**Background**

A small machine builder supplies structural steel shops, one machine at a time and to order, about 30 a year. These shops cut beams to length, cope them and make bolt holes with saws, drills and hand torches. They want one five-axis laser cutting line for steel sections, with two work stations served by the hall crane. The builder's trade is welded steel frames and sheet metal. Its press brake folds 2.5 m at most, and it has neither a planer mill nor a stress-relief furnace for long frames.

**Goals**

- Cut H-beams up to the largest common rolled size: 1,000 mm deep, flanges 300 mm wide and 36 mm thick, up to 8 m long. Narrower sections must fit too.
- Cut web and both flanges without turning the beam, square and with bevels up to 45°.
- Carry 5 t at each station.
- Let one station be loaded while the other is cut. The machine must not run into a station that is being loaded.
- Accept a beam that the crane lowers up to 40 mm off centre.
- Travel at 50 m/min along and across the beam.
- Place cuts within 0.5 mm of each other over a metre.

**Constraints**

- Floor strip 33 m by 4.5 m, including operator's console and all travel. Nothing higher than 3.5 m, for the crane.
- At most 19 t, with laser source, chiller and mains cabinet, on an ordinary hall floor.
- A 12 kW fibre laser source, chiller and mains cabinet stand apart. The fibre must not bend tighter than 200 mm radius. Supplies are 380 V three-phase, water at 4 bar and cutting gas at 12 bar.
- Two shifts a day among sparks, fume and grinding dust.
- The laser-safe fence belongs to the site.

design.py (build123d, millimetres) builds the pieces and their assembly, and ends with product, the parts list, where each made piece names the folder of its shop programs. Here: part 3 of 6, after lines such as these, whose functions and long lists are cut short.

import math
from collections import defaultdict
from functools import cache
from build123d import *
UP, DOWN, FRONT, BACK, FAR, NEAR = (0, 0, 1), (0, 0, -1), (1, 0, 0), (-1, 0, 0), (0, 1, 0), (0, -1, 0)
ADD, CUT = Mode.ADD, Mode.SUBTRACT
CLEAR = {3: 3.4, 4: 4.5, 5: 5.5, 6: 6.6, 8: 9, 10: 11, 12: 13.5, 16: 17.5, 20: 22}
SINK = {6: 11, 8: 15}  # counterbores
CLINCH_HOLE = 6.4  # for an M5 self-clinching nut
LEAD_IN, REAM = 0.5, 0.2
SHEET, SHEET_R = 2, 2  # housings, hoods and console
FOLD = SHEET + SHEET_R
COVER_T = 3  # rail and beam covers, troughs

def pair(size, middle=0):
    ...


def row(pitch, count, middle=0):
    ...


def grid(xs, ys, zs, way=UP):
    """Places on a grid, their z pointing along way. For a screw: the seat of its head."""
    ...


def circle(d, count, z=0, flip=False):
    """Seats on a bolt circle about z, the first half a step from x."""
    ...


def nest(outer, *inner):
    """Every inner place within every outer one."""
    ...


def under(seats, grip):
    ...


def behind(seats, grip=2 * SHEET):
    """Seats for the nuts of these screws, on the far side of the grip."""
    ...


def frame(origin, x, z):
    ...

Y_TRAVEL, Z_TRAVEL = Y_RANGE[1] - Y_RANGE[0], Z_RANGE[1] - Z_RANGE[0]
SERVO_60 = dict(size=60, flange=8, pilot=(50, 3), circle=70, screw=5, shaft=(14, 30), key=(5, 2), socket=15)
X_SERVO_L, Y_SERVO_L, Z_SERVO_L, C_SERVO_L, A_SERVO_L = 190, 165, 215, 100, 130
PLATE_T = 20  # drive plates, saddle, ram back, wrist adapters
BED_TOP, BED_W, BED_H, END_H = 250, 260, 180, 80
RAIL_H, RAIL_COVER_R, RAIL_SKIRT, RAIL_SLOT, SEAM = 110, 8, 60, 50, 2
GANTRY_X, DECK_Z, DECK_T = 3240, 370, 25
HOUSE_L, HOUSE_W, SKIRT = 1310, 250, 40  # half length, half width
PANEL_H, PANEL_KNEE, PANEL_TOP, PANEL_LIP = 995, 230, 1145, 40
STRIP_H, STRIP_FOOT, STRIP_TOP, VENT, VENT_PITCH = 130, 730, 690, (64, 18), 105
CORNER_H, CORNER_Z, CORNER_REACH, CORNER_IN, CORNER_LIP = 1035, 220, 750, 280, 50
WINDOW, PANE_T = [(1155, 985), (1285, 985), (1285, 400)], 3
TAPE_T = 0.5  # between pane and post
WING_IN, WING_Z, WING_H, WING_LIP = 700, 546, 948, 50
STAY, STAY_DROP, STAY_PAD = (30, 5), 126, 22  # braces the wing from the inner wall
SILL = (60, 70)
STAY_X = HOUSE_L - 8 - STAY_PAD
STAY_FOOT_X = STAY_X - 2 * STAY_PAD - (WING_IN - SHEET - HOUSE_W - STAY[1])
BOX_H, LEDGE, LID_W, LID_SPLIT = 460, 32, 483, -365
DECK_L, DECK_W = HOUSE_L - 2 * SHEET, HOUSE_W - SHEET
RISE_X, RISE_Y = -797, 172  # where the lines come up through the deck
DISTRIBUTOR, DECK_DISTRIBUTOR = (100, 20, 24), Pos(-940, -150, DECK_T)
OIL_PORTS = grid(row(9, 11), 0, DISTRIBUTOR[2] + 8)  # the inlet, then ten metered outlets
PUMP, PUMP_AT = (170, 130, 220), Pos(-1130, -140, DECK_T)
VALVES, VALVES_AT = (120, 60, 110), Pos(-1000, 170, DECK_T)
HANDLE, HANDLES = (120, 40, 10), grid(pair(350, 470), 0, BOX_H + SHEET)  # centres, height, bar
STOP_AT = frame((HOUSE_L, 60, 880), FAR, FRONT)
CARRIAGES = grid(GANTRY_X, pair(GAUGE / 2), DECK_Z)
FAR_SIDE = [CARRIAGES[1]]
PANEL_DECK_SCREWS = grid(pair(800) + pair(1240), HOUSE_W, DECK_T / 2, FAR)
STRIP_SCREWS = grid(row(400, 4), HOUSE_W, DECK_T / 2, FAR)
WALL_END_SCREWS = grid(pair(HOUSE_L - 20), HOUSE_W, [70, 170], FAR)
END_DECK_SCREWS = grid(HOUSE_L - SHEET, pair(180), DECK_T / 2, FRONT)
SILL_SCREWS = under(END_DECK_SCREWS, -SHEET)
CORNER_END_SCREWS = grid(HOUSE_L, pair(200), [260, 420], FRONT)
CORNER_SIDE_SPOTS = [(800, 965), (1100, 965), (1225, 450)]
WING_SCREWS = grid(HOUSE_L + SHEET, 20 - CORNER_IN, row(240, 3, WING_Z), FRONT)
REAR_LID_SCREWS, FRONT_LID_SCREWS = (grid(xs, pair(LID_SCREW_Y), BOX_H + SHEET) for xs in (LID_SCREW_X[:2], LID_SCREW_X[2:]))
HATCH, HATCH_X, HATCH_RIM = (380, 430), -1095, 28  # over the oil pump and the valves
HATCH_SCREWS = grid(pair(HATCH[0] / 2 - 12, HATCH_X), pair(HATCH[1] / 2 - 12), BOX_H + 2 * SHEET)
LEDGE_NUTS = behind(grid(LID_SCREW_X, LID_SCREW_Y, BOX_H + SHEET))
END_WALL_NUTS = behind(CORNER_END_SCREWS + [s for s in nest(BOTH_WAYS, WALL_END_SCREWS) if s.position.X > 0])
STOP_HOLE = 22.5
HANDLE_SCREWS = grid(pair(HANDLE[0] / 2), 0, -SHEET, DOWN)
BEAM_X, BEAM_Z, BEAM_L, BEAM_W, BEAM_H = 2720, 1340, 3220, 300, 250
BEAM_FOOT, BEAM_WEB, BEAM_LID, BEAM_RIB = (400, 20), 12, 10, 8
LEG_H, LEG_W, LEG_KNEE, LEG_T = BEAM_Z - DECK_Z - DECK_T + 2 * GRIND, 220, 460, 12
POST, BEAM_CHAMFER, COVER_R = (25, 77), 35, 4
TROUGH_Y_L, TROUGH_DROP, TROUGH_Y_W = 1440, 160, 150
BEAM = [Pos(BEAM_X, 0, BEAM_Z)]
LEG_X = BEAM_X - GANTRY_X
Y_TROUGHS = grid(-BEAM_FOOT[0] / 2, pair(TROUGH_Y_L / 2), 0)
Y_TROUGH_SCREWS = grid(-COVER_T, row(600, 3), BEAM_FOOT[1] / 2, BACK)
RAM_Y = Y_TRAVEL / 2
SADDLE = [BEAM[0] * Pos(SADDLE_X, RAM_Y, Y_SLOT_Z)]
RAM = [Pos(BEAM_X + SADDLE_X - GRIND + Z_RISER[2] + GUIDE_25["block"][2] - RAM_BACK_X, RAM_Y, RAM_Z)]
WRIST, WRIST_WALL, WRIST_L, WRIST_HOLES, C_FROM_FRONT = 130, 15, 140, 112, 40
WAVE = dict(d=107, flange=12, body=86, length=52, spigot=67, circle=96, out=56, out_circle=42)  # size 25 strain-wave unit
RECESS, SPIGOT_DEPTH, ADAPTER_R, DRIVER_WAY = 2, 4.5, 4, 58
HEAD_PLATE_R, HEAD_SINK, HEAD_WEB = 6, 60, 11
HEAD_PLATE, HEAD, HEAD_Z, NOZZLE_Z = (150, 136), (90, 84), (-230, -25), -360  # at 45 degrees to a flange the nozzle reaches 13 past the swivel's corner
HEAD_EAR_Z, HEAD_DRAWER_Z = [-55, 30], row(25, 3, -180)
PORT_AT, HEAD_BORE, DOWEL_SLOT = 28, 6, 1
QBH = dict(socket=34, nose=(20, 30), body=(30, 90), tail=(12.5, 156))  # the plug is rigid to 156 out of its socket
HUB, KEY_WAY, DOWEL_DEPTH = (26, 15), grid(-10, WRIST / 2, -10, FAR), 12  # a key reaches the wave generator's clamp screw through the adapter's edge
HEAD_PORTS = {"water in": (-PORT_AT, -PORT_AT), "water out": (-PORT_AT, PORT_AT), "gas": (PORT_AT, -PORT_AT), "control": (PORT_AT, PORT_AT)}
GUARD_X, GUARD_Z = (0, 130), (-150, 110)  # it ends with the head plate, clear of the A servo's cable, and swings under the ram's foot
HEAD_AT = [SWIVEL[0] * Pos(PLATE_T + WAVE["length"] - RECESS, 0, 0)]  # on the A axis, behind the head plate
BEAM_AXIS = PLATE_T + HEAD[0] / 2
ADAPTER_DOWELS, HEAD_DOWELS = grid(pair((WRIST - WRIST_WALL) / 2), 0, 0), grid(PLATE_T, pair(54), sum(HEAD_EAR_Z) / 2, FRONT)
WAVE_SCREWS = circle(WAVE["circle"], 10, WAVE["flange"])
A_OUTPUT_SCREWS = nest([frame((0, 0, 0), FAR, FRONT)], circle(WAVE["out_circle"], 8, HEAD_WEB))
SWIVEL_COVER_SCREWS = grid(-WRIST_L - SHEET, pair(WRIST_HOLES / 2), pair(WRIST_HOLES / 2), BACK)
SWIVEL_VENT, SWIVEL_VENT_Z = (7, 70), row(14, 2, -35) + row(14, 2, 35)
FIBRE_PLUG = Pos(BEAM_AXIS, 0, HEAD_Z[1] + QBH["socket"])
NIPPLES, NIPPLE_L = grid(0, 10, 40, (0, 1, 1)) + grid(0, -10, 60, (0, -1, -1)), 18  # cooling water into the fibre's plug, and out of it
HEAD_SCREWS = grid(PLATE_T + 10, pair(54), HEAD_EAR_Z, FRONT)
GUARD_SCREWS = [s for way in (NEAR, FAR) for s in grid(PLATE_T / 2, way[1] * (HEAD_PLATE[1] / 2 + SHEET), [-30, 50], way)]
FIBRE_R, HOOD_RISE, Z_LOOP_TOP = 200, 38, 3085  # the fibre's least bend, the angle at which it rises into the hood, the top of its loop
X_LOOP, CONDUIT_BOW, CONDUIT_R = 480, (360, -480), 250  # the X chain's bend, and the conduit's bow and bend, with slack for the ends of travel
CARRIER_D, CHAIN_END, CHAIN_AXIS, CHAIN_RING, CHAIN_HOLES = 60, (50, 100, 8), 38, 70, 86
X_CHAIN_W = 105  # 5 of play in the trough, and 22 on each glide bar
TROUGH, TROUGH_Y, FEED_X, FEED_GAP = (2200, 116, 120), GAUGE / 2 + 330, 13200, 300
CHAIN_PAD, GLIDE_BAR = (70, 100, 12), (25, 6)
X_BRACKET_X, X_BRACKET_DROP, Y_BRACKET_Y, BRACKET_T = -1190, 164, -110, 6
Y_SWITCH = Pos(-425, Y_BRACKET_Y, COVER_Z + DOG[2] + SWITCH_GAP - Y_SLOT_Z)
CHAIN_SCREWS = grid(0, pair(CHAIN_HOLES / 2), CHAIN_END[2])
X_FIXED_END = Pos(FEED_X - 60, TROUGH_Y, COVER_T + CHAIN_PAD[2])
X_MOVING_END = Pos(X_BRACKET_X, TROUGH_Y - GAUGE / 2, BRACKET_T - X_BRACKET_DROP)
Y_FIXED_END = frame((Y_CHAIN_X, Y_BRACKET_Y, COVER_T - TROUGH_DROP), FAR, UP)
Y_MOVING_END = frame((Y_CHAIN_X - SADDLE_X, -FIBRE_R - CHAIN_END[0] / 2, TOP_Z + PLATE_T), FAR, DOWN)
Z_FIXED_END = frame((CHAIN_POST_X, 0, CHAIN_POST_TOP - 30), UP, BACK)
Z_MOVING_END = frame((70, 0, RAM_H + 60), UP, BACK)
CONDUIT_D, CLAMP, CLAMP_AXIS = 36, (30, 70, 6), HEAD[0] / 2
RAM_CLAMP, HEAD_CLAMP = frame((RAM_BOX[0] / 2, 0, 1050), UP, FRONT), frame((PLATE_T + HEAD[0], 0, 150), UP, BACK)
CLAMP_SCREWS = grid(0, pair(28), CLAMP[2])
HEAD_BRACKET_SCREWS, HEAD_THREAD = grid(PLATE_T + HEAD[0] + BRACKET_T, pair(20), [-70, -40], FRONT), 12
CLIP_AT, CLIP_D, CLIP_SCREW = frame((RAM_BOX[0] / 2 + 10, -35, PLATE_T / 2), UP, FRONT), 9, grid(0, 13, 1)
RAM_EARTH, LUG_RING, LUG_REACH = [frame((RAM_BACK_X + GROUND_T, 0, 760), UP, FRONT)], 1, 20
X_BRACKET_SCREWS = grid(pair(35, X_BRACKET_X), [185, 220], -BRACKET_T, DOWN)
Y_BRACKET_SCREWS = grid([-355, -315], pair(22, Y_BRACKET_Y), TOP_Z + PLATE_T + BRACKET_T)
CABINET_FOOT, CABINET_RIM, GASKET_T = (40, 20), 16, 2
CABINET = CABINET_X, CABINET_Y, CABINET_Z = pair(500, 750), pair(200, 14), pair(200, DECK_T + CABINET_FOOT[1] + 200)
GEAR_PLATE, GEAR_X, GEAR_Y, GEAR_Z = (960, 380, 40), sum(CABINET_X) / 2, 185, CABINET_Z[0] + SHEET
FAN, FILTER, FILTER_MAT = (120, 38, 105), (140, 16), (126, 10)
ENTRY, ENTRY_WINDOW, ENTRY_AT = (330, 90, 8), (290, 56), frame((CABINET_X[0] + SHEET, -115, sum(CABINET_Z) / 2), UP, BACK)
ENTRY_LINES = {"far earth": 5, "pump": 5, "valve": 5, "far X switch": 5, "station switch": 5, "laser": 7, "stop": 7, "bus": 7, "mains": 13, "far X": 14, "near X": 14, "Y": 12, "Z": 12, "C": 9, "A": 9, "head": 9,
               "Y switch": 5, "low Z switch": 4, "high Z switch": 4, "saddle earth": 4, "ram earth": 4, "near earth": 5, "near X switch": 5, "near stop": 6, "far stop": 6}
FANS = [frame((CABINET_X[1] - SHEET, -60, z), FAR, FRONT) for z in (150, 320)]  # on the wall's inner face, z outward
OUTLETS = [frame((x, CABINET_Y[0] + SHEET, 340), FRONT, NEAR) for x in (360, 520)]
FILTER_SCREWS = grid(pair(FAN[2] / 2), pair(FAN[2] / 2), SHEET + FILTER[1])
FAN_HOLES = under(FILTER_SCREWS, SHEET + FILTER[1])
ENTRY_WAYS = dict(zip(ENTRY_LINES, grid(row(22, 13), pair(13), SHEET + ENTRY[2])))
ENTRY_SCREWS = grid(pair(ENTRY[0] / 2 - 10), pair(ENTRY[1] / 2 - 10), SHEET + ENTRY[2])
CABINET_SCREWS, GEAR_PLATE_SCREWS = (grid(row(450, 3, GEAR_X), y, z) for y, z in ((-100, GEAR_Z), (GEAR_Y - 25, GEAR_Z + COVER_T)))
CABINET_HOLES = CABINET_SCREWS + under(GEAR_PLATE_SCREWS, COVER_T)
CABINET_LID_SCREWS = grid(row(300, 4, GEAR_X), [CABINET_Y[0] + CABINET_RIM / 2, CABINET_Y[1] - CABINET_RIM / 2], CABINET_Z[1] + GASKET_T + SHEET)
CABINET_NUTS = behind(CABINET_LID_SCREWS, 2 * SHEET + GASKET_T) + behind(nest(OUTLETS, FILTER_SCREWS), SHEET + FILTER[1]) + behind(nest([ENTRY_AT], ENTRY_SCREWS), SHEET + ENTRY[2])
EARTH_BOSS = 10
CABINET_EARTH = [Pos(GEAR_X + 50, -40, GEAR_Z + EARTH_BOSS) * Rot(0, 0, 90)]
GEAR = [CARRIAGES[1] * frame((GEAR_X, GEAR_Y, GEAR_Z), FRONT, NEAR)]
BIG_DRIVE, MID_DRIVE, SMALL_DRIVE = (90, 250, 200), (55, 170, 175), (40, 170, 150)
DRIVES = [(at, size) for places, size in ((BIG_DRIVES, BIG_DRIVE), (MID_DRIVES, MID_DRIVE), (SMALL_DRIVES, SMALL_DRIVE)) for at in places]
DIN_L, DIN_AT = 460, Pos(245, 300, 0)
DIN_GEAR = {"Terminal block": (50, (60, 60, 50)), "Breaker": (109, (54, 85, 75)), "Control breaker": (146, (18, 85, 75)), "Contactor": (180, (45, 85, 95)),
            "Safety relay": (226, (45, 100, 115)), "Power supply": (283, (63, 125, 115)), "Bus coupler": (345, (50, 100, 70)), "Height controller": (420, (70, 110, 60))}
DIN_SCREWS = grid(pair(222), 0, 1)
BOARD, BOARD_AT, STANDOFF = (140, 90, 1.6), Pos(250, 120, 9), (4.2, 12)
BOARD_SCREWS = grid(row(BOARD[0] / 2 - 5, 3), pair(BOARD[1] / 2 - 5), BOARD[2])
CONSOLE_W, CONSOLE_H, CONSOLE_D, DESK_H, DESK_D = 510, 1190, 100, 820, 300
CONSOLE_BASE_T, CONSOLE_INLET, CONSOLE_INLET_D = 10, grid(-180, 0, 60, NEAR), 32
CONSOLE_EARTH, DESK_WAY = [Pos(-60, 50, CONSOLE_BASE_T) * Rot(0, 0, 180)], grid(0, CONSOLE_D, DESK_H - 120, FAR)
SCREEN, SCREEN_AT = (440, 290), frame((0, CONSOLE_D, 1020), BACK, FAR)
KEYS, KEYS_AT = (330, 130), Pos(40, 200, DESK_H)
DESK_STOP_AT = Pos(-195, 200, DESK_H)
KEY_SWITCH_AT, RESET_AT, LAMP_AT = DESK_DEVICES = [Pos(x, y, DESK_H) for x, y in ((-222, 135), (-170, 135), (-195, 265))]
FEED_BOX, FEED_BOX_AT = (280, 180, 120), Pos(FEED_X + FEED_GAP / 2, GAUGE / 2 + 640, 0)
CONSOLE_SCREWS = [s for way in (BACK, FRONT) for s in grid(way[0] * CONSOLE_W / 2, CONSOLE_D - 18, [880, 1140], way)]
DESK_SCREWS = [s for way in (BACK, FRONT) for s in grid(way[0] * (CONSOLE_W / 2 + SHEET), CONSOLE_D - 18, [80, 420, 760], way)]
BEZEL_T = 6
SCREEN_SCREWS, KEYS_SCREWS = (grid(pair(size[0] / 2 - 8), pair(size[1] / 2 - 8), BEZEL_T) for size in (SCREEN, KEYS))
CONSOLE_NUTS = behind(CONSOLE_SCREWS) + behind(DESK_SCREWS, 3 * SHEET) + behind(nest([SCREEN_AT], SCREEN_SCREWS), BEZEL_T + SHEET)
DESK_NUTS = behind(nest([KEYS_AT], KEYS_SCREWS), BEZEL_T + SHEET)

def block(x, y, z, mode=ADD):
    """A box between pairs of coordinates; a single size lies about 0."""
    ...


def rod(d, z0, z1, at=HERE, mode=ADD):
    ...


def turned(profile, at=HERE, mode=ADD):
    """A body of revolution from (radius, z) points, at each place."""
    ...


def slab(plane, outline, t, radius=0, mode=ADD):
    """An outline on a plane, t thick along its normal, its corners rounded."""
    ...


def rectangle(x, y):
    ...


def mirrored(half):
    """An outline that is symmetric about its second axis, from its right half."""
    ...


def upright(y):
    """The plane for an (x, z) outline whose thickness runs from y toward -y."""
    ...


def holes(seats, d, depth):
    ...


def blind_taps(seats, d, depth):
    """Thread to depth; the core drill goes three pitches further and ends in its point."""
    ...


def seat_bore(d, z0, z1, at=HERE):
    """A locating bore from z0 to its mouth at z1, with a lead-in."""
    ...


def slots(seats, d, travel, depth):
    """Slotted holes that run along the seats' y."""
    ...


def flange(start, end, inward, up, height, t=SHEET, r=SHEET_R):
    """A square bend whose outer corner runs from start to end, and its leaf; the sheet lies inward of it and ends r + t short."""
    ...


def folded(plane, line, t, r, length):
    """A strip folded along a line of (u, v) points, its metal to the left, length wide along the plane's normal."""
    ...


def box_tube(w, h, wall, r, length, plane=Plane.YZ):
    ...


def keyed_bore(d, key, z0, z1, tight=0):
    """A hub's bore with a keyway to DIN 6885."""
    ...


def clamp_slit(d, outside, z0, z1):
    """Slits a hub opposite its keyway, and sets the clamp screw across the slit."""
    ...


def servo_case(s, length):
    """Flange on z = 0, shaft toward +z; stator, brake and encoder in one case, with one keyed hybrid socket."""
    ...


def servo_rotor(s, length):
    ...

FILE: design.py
def make_swivel_cover():
    x, z = -WRIST_L - SHEET, -WRIST / 2 - SHEET - SHEET_R
    with BuildPart() as cover:
        folded(upright(WRIST / 2), [(x, WRIST / 2), (x, z), (0, z)], SHEET, SHEET_R, WRIST)
        holes(SWIVEL_COVER_SCREWS, CLEAR[5], SHEET)
        slots([frame((x, 0, level), UP, BACK) for level in SWIVEL_VENT_Z], *SWIVEL_VENT, SHEET)  # air for the A servo, in below and out above
    return cover.part


def make_head_plate():
    axis = [frame((0, 0, 0), FAR, FRONT)]
    with BuildPart() as plate:
        slab(Plane.YZ, rectangle(*HEAD_PLATE[::-1]), PLATE_T, radius=HEAD_PLATE_R)
        seat_bore(WAVE["out"], RECESS, 0, axis)
        rod(HEAD_SINK, HEAD_WEB, PLATE_T, axis, CUT)
        holes(A_OUTPUT_SCREWS, CLEAR[8], HEAD_WEB)
        holes(under(HEAD_SCREWS, 10) + HEAD_DOWELS, 6, PLATE_T)
        blind_taps(under(GUARD_SCREWS, SHEET), 5, 11)
    return plate.part


def head_guard(way):
    """One half, on the side toward way along y."""
    y, (back, front), (low, high) = way * (HEAD_PLATE[1] / 2 + SHEET), GUARD_X, GUARD_Z
    cheek = [(front - FOLD, low + 50), (front - FOLD, high - 35), (front - 40, high), (12, high), (12, 75), (back, 60), (back, -50), (12, low), (front - 60, low)]
    with BuildPart() as guard:
        slab(upright(y), cheek, way * SHEET)
        flange((front, y, low + 50), (front, y, high - 35), BACK, (0, -way, 0), abs(y) - SEAM / 2)
        holes(GUARD_SCREWS, CLEAR[5], SHEET)
    return guard.part


def make_near_head_guard():
    return head_guard(-1)


def make_far_head_guard():
    return head_guard(1)


def wave_case():
    """Circular spline and the outer ring of the crossed-roller bearing, with its lip seal."""
    w = WAVE
    with BuildPart() as case:
        spigot = w["spigot"] / 2 - 0.01
        turned([(31.5, -4), (spigot - LEAD_IN, -4), (spigot, LEAD_IN - 4), (spigot, 0), (w["d"] / 2, 0), (w["d"] / 2, w["flange"]), (w["body"] / 2, w["flange"]), (w["body"] / 2, 47),
                (31.5, 47), (31.5, 44), (36.5, 39), (31.5, 34)])
        holes(WAVE_SCREWS, CLEAR[5], w["flange"])
    return case.part


def wave_output():
    """Flexspline cup and the inner ring of the bearing, with the output flange."""
    w = WAVE
    with BuildPart() as cup:
        out = w["out"] / 2 - 0.01
        turned([(30.05, 0), (31.45, 0), (31.45, 34), (36.45, 39), (31.45, 44), (31.45, 47), (out, 47), (out, w["length"] - LEAD_IN), (out - LEAD_IN, w["length"]), (0, w["length"]), (0, 32), (30.05, 32)])
        holes(circle(w["out_circle"], 8, w["length"]), 8, 15)
    return cup.part


def wave_generator():
    with BuildPart() as cam:
        rod(60, 0, 10)
        rod(HUB[0], -HUB[1], 0)
        keyed_bore(SERVO_60["shaft"][0], SERVO_60["key"], -HUB[1], 10)
        clamp_slit(SERVO_60["shaft"][0], HUB[0], -HUB[1], 2 * KEY_WAY[0].position.Z + HUB[1])
    return cam.part


def make_c_reducer():
    return wave_case()


def make_c_flexspline():
    return wave_output()


def make_c_wave_generator():
    return wave_generator()


def make_c_servo():
    return servo_case(SERVO_60, C_SERVO_L)


def make_c_rotor():
    return servo_rotor(SERVO_60, C_SERVO_L)


def make_a_reducer():
    return wave_case()


def make_a_flexspline():
    return wave_output()


def make_a_wave_generator():
    return wave_generator()


def make_a_servo():
    return servo_case(SERVO_60, A_SERVO_L)


def make_a_rotor():
    return servo_rotor(SERVO_60, A_SERVO_L)


def make_cutting_head():
    """Fibre socket, collimator, focus unit and drawers for the lens and two windows, in one water-cooled body."""
    (deep, wide), (low, high), axis = HEAD, HEAD_Z, [Pos(BEAM_AXIS, 0, 0)]
    with BuildPart() as head:
        slab(Plane.XY.offset(low), rectangle((PLATE_T, PLATE_T + deep), wide), high - low, radius=4)
        slab(Plane.YZ.offset(PLATE_T), rectangle(126, (HEAD_EAR_Z[0] - 12, HEAD_EAR_Z[1] + 12)), 10, radius=6)  # mounting plate
        holes(HEAD_SCREWS, CLEAR[6], 10)
        rod(6, 0, 10, HEAD_DOWELS[:1], CUT)
        slots([frame(spot(HEAD_DOWELS[1], 0, 0, 10), UP, FRONT)], 6, DOWEL_SLOT, 10)  # the second dowel only clocks the head
        holes(under(HEAD_BRACKET_SCREWS, BRACKET_T), 6, HEAD_THREAD)
        for z in HEAD_DRAWER_Z:
            block((PLATE_T + deep, PLATE_T + deep + 4), wide - 12, pair(10, z))  # lens and window drawers
        turned([(0, high), (22, high), (22, high + QBH["socket"] - 8), (15, high + QBH["socket"]), (0, high + QBH["socket"])], axis)  # QBH fibre socket
        holes([FIBRE_PLUG], *QBH["nose"])
        rod(14, high, high + 18, [Pos(BEAM_AXIS + x, y, 0) for x, y in HEAD_PORTS.values()])
        rod(24, low, high - 10, axis, CUT)  # beam and gas way
        for name in ("water in", "water out", "gas"):
            rod(HEAD_BORE, low + 20, high + 18, [Pos(BEAM_AXIS, 0, 0) * Pos(*HEAD_PORTS[name])], CUT)
        rod(HEAD_BORE, -PORT_AT, PORT_AT, grid(BEAM_AXIS - PORT_AT, 0, low + 25, FAR), CUT)  # water crosses under the lenses
        rod(HEAD_BORE, 0, PORT_AT * math.sqrt(2), grid(BEAM_AXIS, 0, low + 25, (1, -1, 0)), CUT)  # gas enters under the last window
    return head.part


def make_fibre_plug():
    """Water-cooled QBH plug of the delivery fibre; the socket's locking ring clamps its nose. Its bayonet pins are left out"""
    (nose, depth), (body, high), (tail, end) = QBH["nose"], QBH["body"], QBH["tail"]
    with BuildPart() as plug:
        turned([(0, -depth), (nose / 2, -depth), (nose / 2, 0), (body / 2, 0), (body / 2, high - 8), (tail / 2, high), (tail / 2, end), (0, end)])
        rod(8, 0, NIPPLE_L, NIPPLES)
    return plug.part


def make_nozzle_holder():
    """Long cone with the capacitive height sensor, to reach in beside a flange."""
    top, end = HEAD_Z[0], NOZZLE_Z + 28
    with BuildPart() as cone:
        turned([(12, top), (32, top), (32, top - 35), (22, top - 45), (15, end + 14), (18, end + 14), (18, end), (6, end)])
    return cone.part


def make_ceramic_ring():
    with BuildPart() as ring:
        turned([(5.5, NOZZLE_Z + 28), (14, NOZZLE_Z + 28), (14, NOZZLE_Z + 16), (5.5, NOZZLE_Z + 16)])
    return ring.part


def make_nozzle():
    z = NOZZLE_Z
    with BuildPart() as nozzle:
        turned([(1, z), (2.5, z), (14, z + 12), (14, z + 16), (5.5, z + 16), (5.5, z + 22), (4, z + 22)])
    return nozzle.part


# ================================================================ side housings
def corner_side_screws(way):
    return [seat for x, z in CORNER_SIDE_SPOTS for seat in grid(way * x, HOUSE_W, z, FAR)]


def corner_post_nuts(way):
    """way: +1 on the left post, -1 on the right one."""
    wing = [seat for s in WING_SCREWS for seat in grid(way * s.position.X, s.position.Y, s.position.Z, (way, 0, 0))]
    return behind(corner_side_screws(way) + wing)


def make_outer_panel():
    top = PANEL_H - FOLD
    with BuildPart() as panel:
        slab(upright(HOUSE_W), mirrored([(STRIP_TOP, STRIP_H), (STRIP_FOOT, -SKIRT), (HOUSE_L, -SKIRT), (HOUSE_L, PANEL_KNEE), (PANEL_TOP, top)]), SHEET)
        flange((10 - CORNER_REACH, HOUSE_W, PANEL_H), (CORNER_REACH - 10, HOUSE_W, PANEL_H), DOWN, NEAR, PANEL_LIP)
        holes(PANEL_DECK_SCREWS, CLEAR[6], SHEET)
        holes(WALL_END_SCREWS + corner_side_screws(1) + corner_side_screws(-1), CLEAR[5], SHEET)
    return panel.part


def make_vent_strip():
    with BuildPart() as strip:
        slab(upright(HOUSE_W), mirrored([(STRIP_FOOT - 1, -SKIRT), (STRIP_TOP - 1, STRIP_H - 1)]), SHEET)
        with BuildSketch(upright(HOUSE_W)):
            with Locations((0, 75)), GridLocations(VENT_PITCH, 42, 13, 2):
                SlotOverall(*VENT)
        extrude(amount=SHEET, mode=CUT)
        holes(STRIP_SCREWS, CLEAR[6], SHEET)
    return strip.part


def make_lid_ledge():
    y = HOUSE_W - SHEET
    with BuildPart() as ledge:
        folded(Plane.YZ.offset(-1040), [(y, BOX_H - LEDGE), (y, BOX_H), (y - LEDGE, BOX_H)], SHEET, SHEET_R, 2080)
        holes(LEDGE_NUTS, CLINCH_HOLE, SHEET)
    return ledge.part


def make_inner_wall():
    """Drawn on the outer side, like the panel, and fitted turned round."""
    with BuildPart() as wall:
        block(2 * (HOUSE_L - SHEET), (HOUSE_W - SHEET, HOUSE_W), (-SKIRT, BOX_H - FOLD))
        flange((-1200, HOUSE_W, BOX_H), (1200, HOUSE_W, BOX_H), DOWN, NEAR, LEDGE + SHEET)
        holes(PANEL_DECK_SCREWS + STRIP_SCREWS, CLEAR[6], SHEET)
        holes(WALL_END_SCREWS + grid(pair(STAY_FOOT_X), HOUSE_W, WING_Z - STAY_DROP, FAR), CLEAR[5], SHEET)
        holes(LEDGE_NUTS, CLINCH_HOLE, SHEET)
    return wall.part

def make_end_wall():
    x, side, rail = HOUSE_L - SHEET, DECK_W - FOLD, BED_W / 2 + 12
    with BuildPart() as wall:
        slab(Plane.YZ.offset(x), mirrored([(rail, 0), (rail, -SKIRT), (side, -SKIRT), (side, CORNER_Z + 40), (side - 6, CORNER_Z + 60), (side - 6, BOX_H - FOLD)]), -SHEET)
        for way in (1, -1):
            flange((x, way * DECK_W, DECK_T + 10), (x, way * DECK_W, CORNER_Z - 10), (0, -way, 0), BACK, LEDGE)
        holes(END_DECK_SCREWS, CLEAR[6], SHEET)
        holes(END_WALL_NUTS, CLINCH_HOLE, SHEET)
    return wall.part


def corner_post(stop_button):
    """Drawn at the front, outer corner."""
    x, y, top = HOUSE_L, HOUSE_W - SHEET, CORNER_H - FOLD
    with BuildPart() as post:
        block((x - SHEET, x), (-CORNER_IN, y - FOLD), (CORNER_Z, top))
        flange((x, y, CORNER_Z), (x, y, top - SHEET), NEAR, BACK, FOLD)
        slab(upright(y), [(x - FOLD, CORNER_Z), (x - FOLD, top), (CORNER_REACH, top), (CORNER_REACH, 940), (1080, 940), (1240, CORNER_Z)], SHEET)
        flange((x, 45 - CORNER_IN, CORNER_H), (x, y - CORNER_LIP - 2, CORNER_H), DOWN, BACK, CORNER_LIP)
        flange((CORNER_REACH, y, CORNER_H), (x - CORNER_LIP - 2, y, CORNER_H), DOWN, NEAR, CORNER_LIP)
        slab(upright(y), WINDOW, SHEET, radius=4, mode=CUT)
        holes(CORNER_END_SCREWS, CLEAR[5], SHEET)
        holes(corner_post_nuts(1), CLINCH_HOLE, SHEET)
        if stop_button:
            holes([STOP_AT], STOP_HOLE, SHEET)
    return post.part


def make_left_corner_post():
    return corner_post(stop_button=True)


def make_right_corner_post():
    with BuildPart() as post:
        add(corner_post(stop_button=False))
        mirror(about=Plane.YZ, mode=Mode.REPLACE)
    return post.part


def pane_outline():
    (x0, z0), (x1, _), (_, z1) = WINDOW
    return [(x0 - 18, z0 + 15), (x1 + 15, z0 + 15), (x1 + 15, z1 - 15), (x1 - 18, z1 - 15)]


def make_window():
    """Laser-protective acrylic, OD 6 at 1070 nm, bonded behind the corner post with foam tape."""
    with BuildPart() as pane:
        slab(upright(PANE_T / 2), pane_outline(), PANE_T, radius=4)
    return pane.part


def make_window_tape():
    """An elastic bond, so that the pane can expand on the steel"""
    with BuildPart() as tape:
        slab(upright(TAPE_T / 2), pane_outline(), TAPE_T, radius=4)
        slab(upright(TAPE_T / 2), WINDOW, TAPE_T, radius=4, mode=CUT)
    return tape.part


def make_wing():
    """Spark shield in front of the cutting zone; turned over, it serves the other side."""
    x, y0, y1, z = HOUSE_L + SHEET, -WING_IN, 40 - CORNER_IN, WING_H / 2
    with BuildPart() as wing:
        block((HOUSE_L, x), (y0 + FOLD, y1), 2 * (z - FOLD))
        flange((x, y0, FOLD + 2 - z), (x, y0, z - FOLD - 2), FAR, BACK, WING_LIP)
        for way in (1, -1):
            flange((x, y0 + FOLD + 2, way * z), (x, y1 - 50, way * z), (0, 0, -way), BACK, WING_LIP)
        holes(nest([Pos(0, 0, -WING_Z)], WING_SCREWS), CLEAR[5], SHEET)
        holes(grid(STAY_X, y0, pair(STAY_DROP), NEAR), CLEAR[5], SHEET)
    return wing.part


def make_sill():
    """Runs across the front of a housing, under its wing; turned over, it serves the other side."""
    deep, high = SILL
    screws = grid(HOUSE_L, [seat.position.Y for seat in SILL_SCREWS], pair((high - DECK_T) / 2), FRONT)
    with BuildPart() as sill:
        box_tube(deep, high, SHEET, FOLD, DECK_W + WING_IN, Plane.XZ.shift_origin((HOUSE_L - SHEET + deep / 2, 0, 0)).offset((WING_IN - DECK_W) / 2))
        holes(screws, CLEAR[6], SHEET)
        holes(under(screws, SHEET - deep), 13, SHEET)  # for the screws and their key
    return sill.part


def stay_screws():
    """Through the inner wall, and through the wing's lip."""
    return grid(STAY_FOOT_X, SHEET - HOUSE_W, 0, FAR) + grid(STAY_X, -WING_IN, 0, NEAR)


def make_wing_stay():
    high, t = STAY
    line = [(x, y) for middle, y in ((STAY_FOOT_X, -HOUSE_W - t), (STAY_X, SHEET - WING_IN)) for x in pair(STAY_PAD, middle)]
    with BuildPart() as stay:
        folded(Plane.XY.offset(-high / 2), line, t, t, high)
        holes(under(stay_screws(), SHEET), 5, t)
    return stay.part


def make_rear_lid():
    side, leg = LID_W / 2, LEG_W / 2 + 8
    back, opening, leg_back = FOLD - HOUSE_L, RISE_X - 80, LEG_X - BEAM_W / 2 - 30
    half = [(back, side), (LID_SPLIT, side), (LID_SPLIT, leg), (leg_back, leg), (leg_back, side - 22), (opening, side - 22)]
    with BuildPart() as lid:
        slab(Plane.XY.offset(BOX_H), half + [(x, -y) for x, y in reversed(half)], SHEET, radius=3)
        slab(Plane.XY.offset(BOX_H), rectangle(pair(HATCH[0] / 2 - HATCH_RIM, HATCH_X), HATCH[1] - 2 * HATCH_RIM), SHEET, radius=20, mode=CUT)
        holes(REAR_LID_SCREWS, CLEAR[5], SHEET)
        holes(behind(HATCH_SCREWS), CLINCH_HOLE, SHEET)
    return lid.part


def make_hatch():
    with BuildPart() as hatch:
        slab(Plane.XY.offset(BOX_H + SHEET), rectangle(pair(HATCH[0] / 2, HATCH_X), HATCH[1]), SHEET, radius=8)
        holes(HATCH_SCREWS, CLEAR[5], SHEET)
    return hatch.part


def make_front_lid():
    with BuildPart() as lid:
        slab(Plane.XY.offset(BOX_H), rectangle((LID_SPLIT + SEAM, HOUSE_L - FOLD), LID_W), SHEET, radius=3)
        holes(FRONT_LID_SCREWS + nest(HANDLES, HANDLE_SCREWS), CLEAR[5], SHEET)
    return lid.part


def make_handle():
    centres, high, bar = HANDLE
    with BuildPart() as handle:
        folded(upright(bar / 2), [((centres + bar) / 2, 0), ((centres + bar) / 2, high), (-(centres + bar) / 2, high), (-(centres + bar) / 2, 0)], bar, bar / 2, bar)
        holes(under(HANDLE_SCREWS, SHEET), 5, 12)
    return handle.part


# ================================================================ troughs and carrier brackets
def make_floor_trough():
    length, wide, high = TROUGH
    with BuildPart() as trough:
        folded(Plane.YZ.offset((SEAM - length) / 2), [(-wide / 2, high), (-wide / 2, 0), (wide / 2, 0), (wide / 2, high)], COVER_T, COVER_R, length - SEAM)
        holes(grid(row(900, 3), 0, COVER_T), CLEAR[8], COVER_T)  # floor anchors
    return trough.part


def make_chain_pad():
    with BuildPart() as pad:
        block(*CHAIN_PAD[:2], (-CHAIN_PAD[2], 0))
        holes(under(CHAIN_SCREWS, CHAIN_END[2]), 6, CHAIN_PAD[2])
    return pad.part


def make_glide_bar():
    """Beyond the feed, the chain's upper run slides on two of these, level with its fixed end."""
    (wide, t), wall, top = GLIDE_BAR, TROUGH[1] / 2 - COVER_T, X_FIXED_END.position.Z + CHAIN_AXIS + CHAIN_RING / 2
    with BuildPart() as bar:
        block(TROUGH[0] - SEAM, (wall - wide, wall), (top - t, top))
    return bar.part


def make_beam_trough():
    length = TROUGH_Y_L - SEAM
    with BuildPart() as trough:
        folded(upright(length / 2), [(-TROUGH_Y_W - FOLD, 60 - TROUGH_DROP), (-TROUGH_Y_W - FOLD, -TROUGH_DROP), (0, -TROUGH_DROP), (0, BEAM_FOOT[1])], COVER_T, COVER_R, length)
        holes(Y_TROUGH_SCREWS, CLEAR[6], COVER_T)
        holes(nest([Y_TROUGHS[0].inverse() * Y_FIXED_END], under(CHAIN_SCREWS, CHAIN_END[2])), CLEAR[6], COVER_T)
    return trough.part


def make_x_chain_bracket():
    web = BED_W / 2 + 18
    with BuildPart() as bracket:
        folded(Plane.YZ.offset(X_BRACKET_X - 55), [(DECK_W - 10, 0), (web, 0), (web, -X_BRACKET_DROP), (X_MOVING_END.position.Y + 60, -X_BRACKET_DROP)], BRACKET_T, BRACKET_T, 110)
        holes(X_BRACKET_SCREWS, CLEAR[8], BRACKET_T)
        holes(nest([X_MOVING_END], under(CHAIN_SCREWS, CHAIN_END[2])), 6, BRACKET_T)
    return bracket.part


def make_y_chain_bracket():
    """Lies on the saddle and reaches round the rising fibre to the chain's end."""
    x, y, z = Y_MOVING_END.position
    (near, far), (back, front), (low, high), (first, last) = pair(38, Y_BRACKET_Y), pair(30, Y_SWITCH.position.X + 10), pair(32, y), (x - CHAIN_END[1] / 2 - 4, -300)
    with BuildPart() as bracket:
        slab(Plane.XY.offset(z), [(last, far), (back, far), (back, high), (first, high), (first, low), (front, low), (front, near), (last, near)], BRACKET_T, radius=6)
        holes(Y_BRACKET_SCREWS, CLEAR[6], BRACKET_T)
        rod(12, 0, 2 * PLATE_T, [Y_SWITCH], CUT)
        holes(nest([Y_MOVING_END], under(CHAIN_SCREWS, CHAIN_END[2])), 6, BRACKET_T)
    return bracket.part


def make_carrier_end():
    """End bracket of a cable chain, with strain relief; the chain runs along x."""
    length, wide, t = CHAIN_END
    axis = grid(0, 0, CHAIN_AXIS, FRONT)
    with BuildPart() as end:
        block(length, wide, (0, t))
        block(length, CHAIN_RING, (0, CHAIN_AXIS))
        rod(CHAIN_RING, -length / 2, length / 2, axis)
        rod(CARRIER_D + 1, -length / 2, length / 2, axis, CUT)
        holes(CHAIN_SCREWS, CLEAR[6], t)
    return end.part


def make_x_carrier_end():
    length, _, t = CHAIN_END
    with BuildPart() as end:
        block(length, X_CHAIN_W, (0, CHAIN_AXIS + CHAIN_RING / 2))
        block(length, CHAIN_RING, pair((CARRIER_D + 1) / 2, CHAIN_AXIS), CUT)
        rod(SINK[6], 0, CHAIN_RING, CHAIN_SCREWS, CUT)
        holes(CHAIN_SCREWS, CLEAR[6], t)
    return end.part


def make_conduit_clamp():
    """Grips the conduit to the head, which runs along x."""
    length, wide, t = CLAMP
    axis = grid(0, 0, CLAMP_AXIS, FRONT)
    with BuildPart() as clamp:
        block(length, wide, (0, t))
        block(length, 24, (0, CLAMP_AXIS))
        rod(CONDUIT_D + 6, -length / 2, length / 2, axis)
        rod(CONDUIT_D, -length / 2, length / 2, axis, CUT)
        holes(CLAMP_SCREWS, CLEAR[6], t)
    return clamp.part


def make_head_bracket():
    """Takes the conduit's pull off the fibre's plug."""
    x, _, z = HEAD_CLAMP.position
    with BuildPart() as bracket:
        slab(Plane.YZ.offset(x), rectangle(CLAMP[1] + 10, (HEAD_BRACKET_SCREWS[0].position.Z - 12, z + CLAMP[0] / 2)), BRACKET_T, radius=5)
        holes(HEAD_BRACKET_SCREWS, CLEAR[6], BRACKET_T)
        holes(nest([HEAD_CLAMP], under(CLAMP_SCREWS, CLAMP[2])), 6, BRACKET_T)
    return bracket.part


def make_cable_clip():
    axis = grid(0, 0, CLIP_D / 2 + 1, FRONT)
    with BuildPart() as clip:
        block(12, (0, 20), (0, 1))
        rod(CLIP_D + 2, -6, 6, axis)
        rod(CLIP_D, -6, 6, axis, CUT)
        holes(CLIP_SCREW, CLEAR[5], 1)
    return clip.part


# ================================================================ control gear
def ear_screws(size, z=4):
    return grid(pair(size[0] / 2 + 10), 0, z)


def drive_screws(size):
    return grid(0, pair(size[1] / 2 + 9), 3)


def all_drive_screws():
    return [seat for at, size in DRIVES for seat in nest([at], drive_screws(size))]


def gear_nuts():
    return behind(all_drive_screws(), 3 + COVER_T) + behind(nest([DIN_AT], DIN_SCREWS), 1 + COVER_T)


def inset(spans, by):
    return [(low + by, high - by) for low, high in spans]


def make_cabinet():
    """Keeps fume, sparks and leaks off the control gear; the fans hold it above the shop's pressure."""
    with BuildPart() as cabinet:
        block(*CABINET)
        block(*inset(CABINET, SHEET), CUT)
        block(*inset(CABINET[:2], CABINET_RIM), (GEAR_Z, CABINET_Z[1]), CUT)
        rod(CABINET_FOOT[0], DECK_T - GEAR_Z, 0, CABINET_HOLES)
        holes(CABINET_HOLES, CLEAR[6], GEAR_Z - DECK_T)
        rod(16, -EARTH_BOSS, 0, CABINET_EARTH)
        holes(CABINET_EARTH, 6, EARTH_BOSS)
        rod(FAN[0] - 6, 0, SHEET, FANS + OUTLETS, CUT)
        rod(CLEAR[5], 0, SHEET, nest(FANS, FAN_HOLES), CUT)
        slab(Plane(ENTRY_AT), rectangle(*ENTRY_WINDOW), SHEET, radius=5, mode=CUT)
        holes(CABINET_NUTS, CLINCH_HOLE, SHEET)
    return cabinet.part


def make_cabinet_lid():
    """With its foamed-in gasket, drawn as squeezed."""
    top = CABINET_Z[1]
    with BuildPart() as lid:
        block(*CABINET[:2], (top, top + GASKET_T + SHEET))
        block(*inset(CABINET[:2], CABINET_RIM), (top, top + GASKET_T), CUT)
        holes(CABINET_LID_SCREWS, CLEAR[5], GASKET_T + SHEET)
    return lid.part


def make_cable_entry():
    """Split frame; its inserts seal and grip each cable."""
    with BuildPart() as plate:
        slab(Plane.XY.offset(SHEET), rectangle(*ENTRY[:2]), ENTRY[2], radius=5)
        holes(ENTRY_SCREWS, CLEAR[5], ENTRY[2])
        for name, way in ENTRY_WAYS.items():
            holes([way], ENTRY_LINES[name], ENTRY[2])
    return plate.part


def make_filter_hood():
    side, deep = FILTER
    with BuildPart() as hood:
        slab(Plane.XY.offset(SHEET), rectangle(side, side), deep, radius=6)
        rod(FILTER_MAT[0], SHEET, SHEET + FILTER_MAT[1], mode=CUT)
        slots(grid(row(11, 8), 0, SHEET + deep), 7, 80, deep)
        holes(FILTER_SCREWS, CLEAR[5], deep)
    return hood.part


def make_filter_mat():
    with BuildPart() as mat:
        rod(FILTER_MAT[0], SHEET, SHEET + FILTER_MAT[1])
    return mat.part


def make_gear_plate():
    length, high, foot = GEAR_PLATE
    with BuildPart() as plate:
        folded(Plane.YZ.offset(-length / 2), [(0, foot), (0, -COVER_T), (high, -COVER_T)], COVER_T, COVER_T, length)
        holes(nest([GEAR[0].inverse() * CARRIAGES[1]], GEAR_PLATE_SCREWS), CLEAR[6], COVER_T)
        holes(gear_nuts(), CLINCH_HOLE, COVER_T)
        holes(nest([BOARD_AT], under(BOARD_SCREWS, BOARD[2] + STANDOFF[1] - COVER_T)), STANDOFF[0], COVER_T)
    return plate.part


def servo_drive(size):
    """Book-style drive; mains, motor and bus sockets on its front."""
    wide, high, deep = size
    with BuildPart() as drive:
        block(wide, high, (0, deep))
        block(wide, high + 36, (0, 3))
        for y in row(50, 3):
            block(22, pair(16, y), (deep, deep + 12))
        holes(drive_screws(size), CLEAR[5], 3)
    return drive.part


def make_x_servo_drive():
    return servo_drive(BIG_DRIVE)


def make_slide_servo_drive():
    return servo_drive(MID_DRIVE)


def make_wrist_servo_drive():
    return servo_drive(SMALL_DRIVE)


def make_mounting_rail():
    """Top-hat rail 35 x 7.5 to EN 60715."""
    with BuildPart() as rail:
        slab(Plane.YZ.offset(-DIN_L / 2), mirrored([(13.5, 0), (13.5, 6.5), (17.5, 6.5), (17.5, 7.5), (12.5, 7.5), (12.5, 1)]), DIN_L)
        holes(DIN_SCREWS, CLEAR[5], 1)
    return rail.part


def rail_device(name):
    """Its foot clips behind the lips of the top-hat rail."""
    wide, high, deep = DIN_GEAR[name][1]
    with BuildPart() as device:
        block(wide, high, (3, deep - 15))
        block(wide, 45, (3, deep))
        block(wide, 35, (6.5, 7.5), CUT)
        block(wide, 33, (0, 7.5), CUT)
    return device.part


def make_terminal_block():
    return rail_device("Terminal block")


def make_breaker():
    return rail_device("Breaker")


def make_control_breaker():
    return rail_device("Control breaker")


def make_contactor():
    return rail_device("Contactor")


def make_safety_relay():
    return rail_device("Safety relay")


def make_power_supply():
    return rail_device("Power supply")


def make_bus_coupler():
    return rail_device("Bus coupler")


def make_height_controller():
    return rail_device("Height controller")


def make_interface_board():
    with BuildPart() as board:
        block(*BOARD[:2], (0, BOARD[2]))
        holes(BOARD_SCREWS, 3.2, BOARD[2])
    return board.part


def make_oil_pump():
    length, wide, high = PUMP
    with BuildPart() as pump:
        slab(Plane.XY, rectangle(length, wide), high - 70, radius=12)  # tank
        block(length - 40, wide - 30, (0, high))
        block(length + 40, 30, (0, 4))
        holes(ear_screws(PUMP), CLEAR[6], 4)
    return pump.part


def make_oil_distributor():
    """Meters a shot to each line at every stroke of the pump; spare outlets are plugged."""
    length, wide, high = DISTRIBUTOR
    with BuildPart() as distributor:
        block(length, wide, (0, high))
        rod(7, -high, 0, OIL_PORTS)
        block(length + 40, wide, (0, 4))
        holes(ear_screws(DISTRIBUTOR), CLEAR[6], 4)
    return distributor.part


def make_valve_block():
    length, wide, high = VALVES
    with BuildPart() as valves:
        block(length, wide, (0, high - 50))
        rod(44, 0, high, grid(pair(30), 0, 0))  # gas valve, air regulator
        block(length + 40, 30, (0, 4))
        holes(ear_screws(VALVES), CLEAR[6], 4)
    return valves.part


def make_fan():
    side, deep, _ = FAN
    with BuildPart() as fan:
        slab(Plane.XY, rectangle(side, side), -deep, radius=6)
        rod(side - 6, -deep, 0, mode=CUT)
        rod(45, -deep, 0)
        block(side - 2, 6, (-deep, 4 - deep))
        holes(FAN_HOLES, 5, 12)
    return fan.part


def make_stop_button():
    """Mushroom head with an M22 x 1 barrel, to IEC 60947-5-1."""
    with BuildPart() as button:
        turned([(0, -16), (11, -16), (11, 0), (15, 0), (15, 14), (20, 18), (20, 26), (12, 31), (0, 32)])
    return button.part


def desk_device(high):
    with BuildPart() as device:
        turned([(0, -16), (11, -16), (11, 0), (15, 0), (15, 8), (12, 10), (12, high - 2), (10, high), (0, high)])
    return device.part


def make_key_switch():
    with BuildPart() as switch:
        add(desk_device(16))
        block(2.5, 20, (16, 40))
    return switch.part


def make_reset_button():
    return desk_device(13)


def make_emission_lamp():
    return desk_device(45)


def make_contact_block():
    return make_stop_contacts()


def make_stop_contacts():
    """Two contacts in a holder that screws onto the barrel, behind the sheet."""
    with BuildPart() as contacts:
        rod(30, -50, -SHEET)
        rod(22, -20, 0, mode=CUT)
    return contacts.part


def grommet(hole):
    r = hole / 2
    with BuildPart() as ring:
        turned([(r - 3, 3), (r + 2, 3), (r + 2, 0), (r, 0), (r, -SHEET), (r + 1, -SHEET), (r - 0.5, -SHEET - 3), (r - 3, -SHEET - 3)])
    return ring.part


def make_console_grommet():
    return grommet(CONSOLE_INLET_D)


def make_earth_lug():
    """Toothed ring with a crimp barrel along x."""
    with BuildPart() as lug:
        rod(12, 0, LUG_RING)
        block((0, LUG_REACH), 6, (0, LUG_RING))
        block((LUG_REACH - 10, LUG_REACH), 6, (0, 6))
        rod(6.4, 0, LUG_RING, mode=CUT)
    return lug.part


def make_feed_box():
    """Where mains, bus, fibre, the laser's interlock, water, gas and air arrive from the mains cabinet, source and chiller."""
    length, wide, high = FEED_BOX
    with BuildPart() as box:
        slab(Plane.XY, rectangle(length, wide), high, radius=8)
        block(length - 4, wide - 4, (2, high - 2), CUT)
        block(length + 40, 30, (0, 2))
        holes(ear_screws(FEED_BOX, 2), CLEAR[8], 2)  # floor anchors
        rod(28, 0, 22, grid(row(32, 8), wide / 2, high / 2, FAR))  # sockets
    return box.part


# ================================================================ console
def make_console_base():
    with BuildPart() as base:
        slab(Plane.XY, rectangle(CONSOLE_W + 30, (-12, DESK_D + 12)), CONSOLE_BASE_T, radius=12)
        holes(grid(pair(200), [50, 250], CONSOLE_BASE_T), CLEAR[12], CONSOLE_BASE_T)  # floor anchors
        holes(CONSOLE_EARTH, 6, CONSOLE_BASE_T)
    return base.part


def make_console_back():
    x, top = CONSOLE_W / 2, CONSOLE_H - FOLD
    with BuildPart() as back:
        block(2 * (x - FOLD), (0, SHEET), (CONSOLE_BASE_T, top))
        flange((FOLD + 2 - x, 0, CONSOLE_H), (x - FOLD - 2, 0, CONSOLE_H), DOWN, FAR, CONSOLE_D)
        for way in (1, -1):
            flange((way * x, 0, CONSOLE_BASE_T), (way * x, 0, top - 2), (-way, 0, 0), FAR, CONSOLE_D)
        holes(CONSOLE_SCREWS + under(DESK_SCREWS, SHEET), CLEAR[5], SHEET)
        holes(CONSOLE_INLET, CONSOLE_INLET_D, SHEET)
    return back.part


def make_console_front():
    x, low, high = CONSOLE_W / 2 - SHEET, CONSOLE_BASE_T + 10, CONSOLE_H - FOLD
    with BuildPart() as front:
        folded(Plane.XY.offset(low), [(x, CONSOLE_D - LEDGE), (x, CONSOLE_D), (-x, CONSOLE_D), (-x, CONSOLE_D - LEDGE)], SHEET, SHEET_R, high - low)
        slab(Plane(SCREEN_AT), rectangle(SCREEN[0] - 32, SCREEN[1] - 32), -SHEET, radius=3, mode=CUT)
        holes(CONSOLE_NUTS, CLINCH_HOLE, SHEET)
        holes(DESK_WAY, CONSOLE_INLET_D, SHEET)
    return front.part


def make_console_desk():
    x, top = CONSOLE_W / 2 + SHEET, DESK_H - FOLD
    with BuildPart() as desk:
        block(2 * (x - FOLD), (DESK_D - SHEET, DESK_D), (CONSOLE_BASE_T + 10, top))
        flange((FOLD + 2 - x, DESK_D, DESK_H), (x - FOLD - 2, DESK_D, DESK_H), DOWN, NEAR, DESK_D - CONSOLE_D - 1)
        for way in (1, -1):
            flange((way * x, DESK_D, CONSOLE_BASE_T + 10), (way * x, DESK_D, top - 2), (-way, 0, 0), NEAR, DESK_D - CONSOLE_D + LEDGE)
        holes(DESK_SCREWS, CLEAR[5], SHEET)
        holes([DESK_STOP_AT, KEYS_AT, *DESK_DEVICES], STOP_HOLE, SHEET)
        holes(DESK_NUTS, CLINCH_HOLE, SHEET)
    return desk.part


def make_panel_computer():
    with BuildPart() as screen:
        slab(Plane.XY, rectangle(*SCREEN), BEZEL_T, radius=6)
        block(SCREEN[0] - 36, SCREEN[1] - 36, (-60, 0))
        block(SCREEN[0] - 50, SCREEN[1] - 60, (BEZEL_T - 1, BEZEL_T), CUT)
        holes(SCREEN_SCREWS, CLEAR[5], BEZEL_T)
    return screen.part


def make_keyboard():
    with BuildPart() as keys:
        slab(Plane.XY, rectangle(*KEYS), BEZEL_T, radius=6)
        with Locations((0, 0, BEZEL_T + 1)), GridLocations(20, 20, 14, 5):
            Box(15, 15, 2)
        holes(KEYS_SCREWS, CLEAR[5], BEZEL_T)
    return keys.part


# ================================================================ cables and hoses
def spot(place, x=0, y=0, z=0):
    return (place * Pos(x, y, z)).position


def on(body, *points):
    return [(body, Vector(p)) for p in points]


def rounded(route, radius):
    """Corners (body, point) become the ends of arcs: (body, point, direction)."""
    legs = [b - a for (_, a), (_, b) in zip(route, route[1:])]
    ways = [leg.normalized() for leg in legs]
    wants = [0, *(radius * math.tan(math.radians(a.get_angle(b)) / 2) for a, b in zip(ways, ways[1:])), 0]
    fits = [min(1, leg.length / max(a + b, 1e-6)) for leg, a, b in zip(legs, wants, wants[1:])]
    path = [(*route[0], ways[0])]
    for k, (body, corner) in enumerate(route[1:-1], 1):
        reach = wants[k] * min(fits[k - 1], fits[k])
        path += [(body, corner - ways[k - 1] * reach, ways[k - 1]), (body, corner + ways[k] * reach, ways[k])]
    return path + [(*route[-1], ways[-1])]


def cable(d, finish, path):
    kept = [p for p, before in zip(path, [None, *path]) if before is None or (p[1] - before[1]).length > 0.5]
    return {"d": d, "finish": finish, "through": [[body, [round(v, 1) for v in at], [round(v, 4) for v in way]] for body, at, way in kept]}


def lead(d, finish, route):
    return cable(d, finish, rounded(route, 4 * d))


def carrier_axis(place, x=0):
    return spot(place, x, 0, CHAIN_AXIS)


@cache
def trunk():
    """The middle line of the bundle from the feed box to the head, stretch by stretch. It bends nowhere tighter than the fibre allows."""
    half = CHAIN_END[0] / 2
    x_fixed, x_moving, y_fixed, y_moving = X_FIXED_END, FAR_SIDE[0] * X_MOVING_END, BEAM[0] * Y_FIXED_END, SADDLE[0] * Y_MOVING_END
    z_fixed, z_moving = SADDLE[0] * Z_FIXED_END, RAM[0] * Z_MOVING_END
    a, b, c, d, e, f = (carrier_axis(p) for p in (x_fixed, x_moving, y_fixed, y_moving, z_fixed, z_moving))
    top, head = spot(RAM[0] * RAM_CLAMP, -CLAMP[0] / 2, 0, CLAMP_AXIS), spot(HEAD_AT[0] * HEAD_CLAMP, CLAMP[0] / 2, 0, CLAMP_AXIS)
    rise, low, bend = spot(FAR_SIDE[0], RISE_X, RISE_Y), COVER_T + CARRIER_D / 2 + 1, Vector(0, 0, CONDUIT_R)
    inside, bow, y_loop = Vector(f.X, RAM_Y, top.Z + 320), Vector(head.X, RAM_Y) + Vector(*CONDUIT_BOW), (d.Z - c.Z) / 2
    y_end, foot, slope = spot(y_moving, -half).Y - Y_TRAVEL - y_loop - 12, Vector(d.X, RAM_Y, d.Z), Vector(1, 0, math.tan(math.radians(HOOD_RISE)))
    hood, on_deck, under_lid = foot + slope.normalized() * (FIBRE_R + 10), (rise.X, rise.Y, b.Z + FIBRE_R + 5), (rise.X, rise.Y, DECK_Z + BOX_H - 15)
    return {
        "X feed": rounded(on("frame", carrier_axis(x_fixed, 40), carrier_axis(x_fixed, -half)), 0),
        "X carrier": rounded(on("frame", carrier_axis(x_fixed, -half), (a.X - 150, a.Y, a.Z), (a.X - 500, a.Y, low))
                             + on("gantry", (X_LOOP, a.Y, low), (X_LOOP, a.Y, low + 2 * FIBRE_R), (1400, a.Y, low + 2 * FIBRE_R), (1850, b.Y, b.Z), carrier_axis(x_moving, -half)), FIBRE_R),
        "deck": rounded(on("gantry", carrier_axis(x_moving, -half), (b.X + 90, b.Y, b.Z), (rise.X, rise.Y, b.Z), on_deck), FIBRE_R),
        "housing": rounded(on("gantry", on_deck, under_lid), 0),
        "leg": rounded(on("gantry", under_lid, (c.X, rise.Y, c.Z), carrier_axis(y_fixed, -half)), FIBRE_R),
        "Y carrier": rounded(on("gantry", carrier_axis(y_fixed, -half), (c.X, y_end, c.Z), (d.X, y_end, d.Z)) + on("saddle", carrier_axis(y_moving, -half)), y_loop),
        "bracket": rounded(on("saddle", carrier_axis(y_moving, -half), foot, hood), FIBRE_R),
        "hood": rounded(on("saddle", hood, foot + slope * (e.X - d.X), carrier_axis(z_fixed, half)), FIBRE_R),
        "Z carrier": rounded(on("saddle", carrier_axis(z_fixed, half), (e.X, RAM_Y, Z_LOOP_TOP), (f.X, RAM_Y, Z_LOOP_TOP)) + on("ram", carrier_axis(z_moving, half)), FIBRE_R),
        "ram": rounded(on("ram", carrier_axis(z_moving, half), inside), 0),
        "outlet": rounded(on("ram", inside, (f.X, RAM_Y, top.Z + 222), top + Vector(0, 0, 108), top), FIBRE_R),
        # 1805 long between its clamps, so that it bows no tighter than the fibre allows, and passes round the ram with the wrist at the ends of both ranges
        "conduit": rounded(on("ram", top, top - bend, bow + Vector(0, 0, top.Z) - bend) + on("head", bow + Vector(0, 0, head.Z) + bend, head + bend, head), CONDUIT_R),
    }


def in_bundle(d, finish, lane, first, last, before, after, bend=None):
    """A line that lies at lane (radius, degrees) in the bundle from one stretch to another."""
    r, angle = lane
    shift, way, parts = Vector(0, r * math.cos(math.radians(angle)), r * math.sin(math.radians(angle))), Vector(BACK), {}
    for name, path in trunk().items():
        parts[name] = []
        for body, at, new in path:
            shift, way = shift - (way + new) * (shift.dot(new) / (1 + way.dot(new))), new
            parts[name].append((body, at + shift, new))
    names = list(parts)
    shared = [p for name in names[names.index(first):names.index(last) + 1] for p in parts[name]]
    return cable(d, finish, rounded(before(shared[0][1]) + [shared[0][:2]], bend or 4 * d) + shared + rounded([shared[-1][:2]] + after(shared[-1][1]), bend or 4 * d))
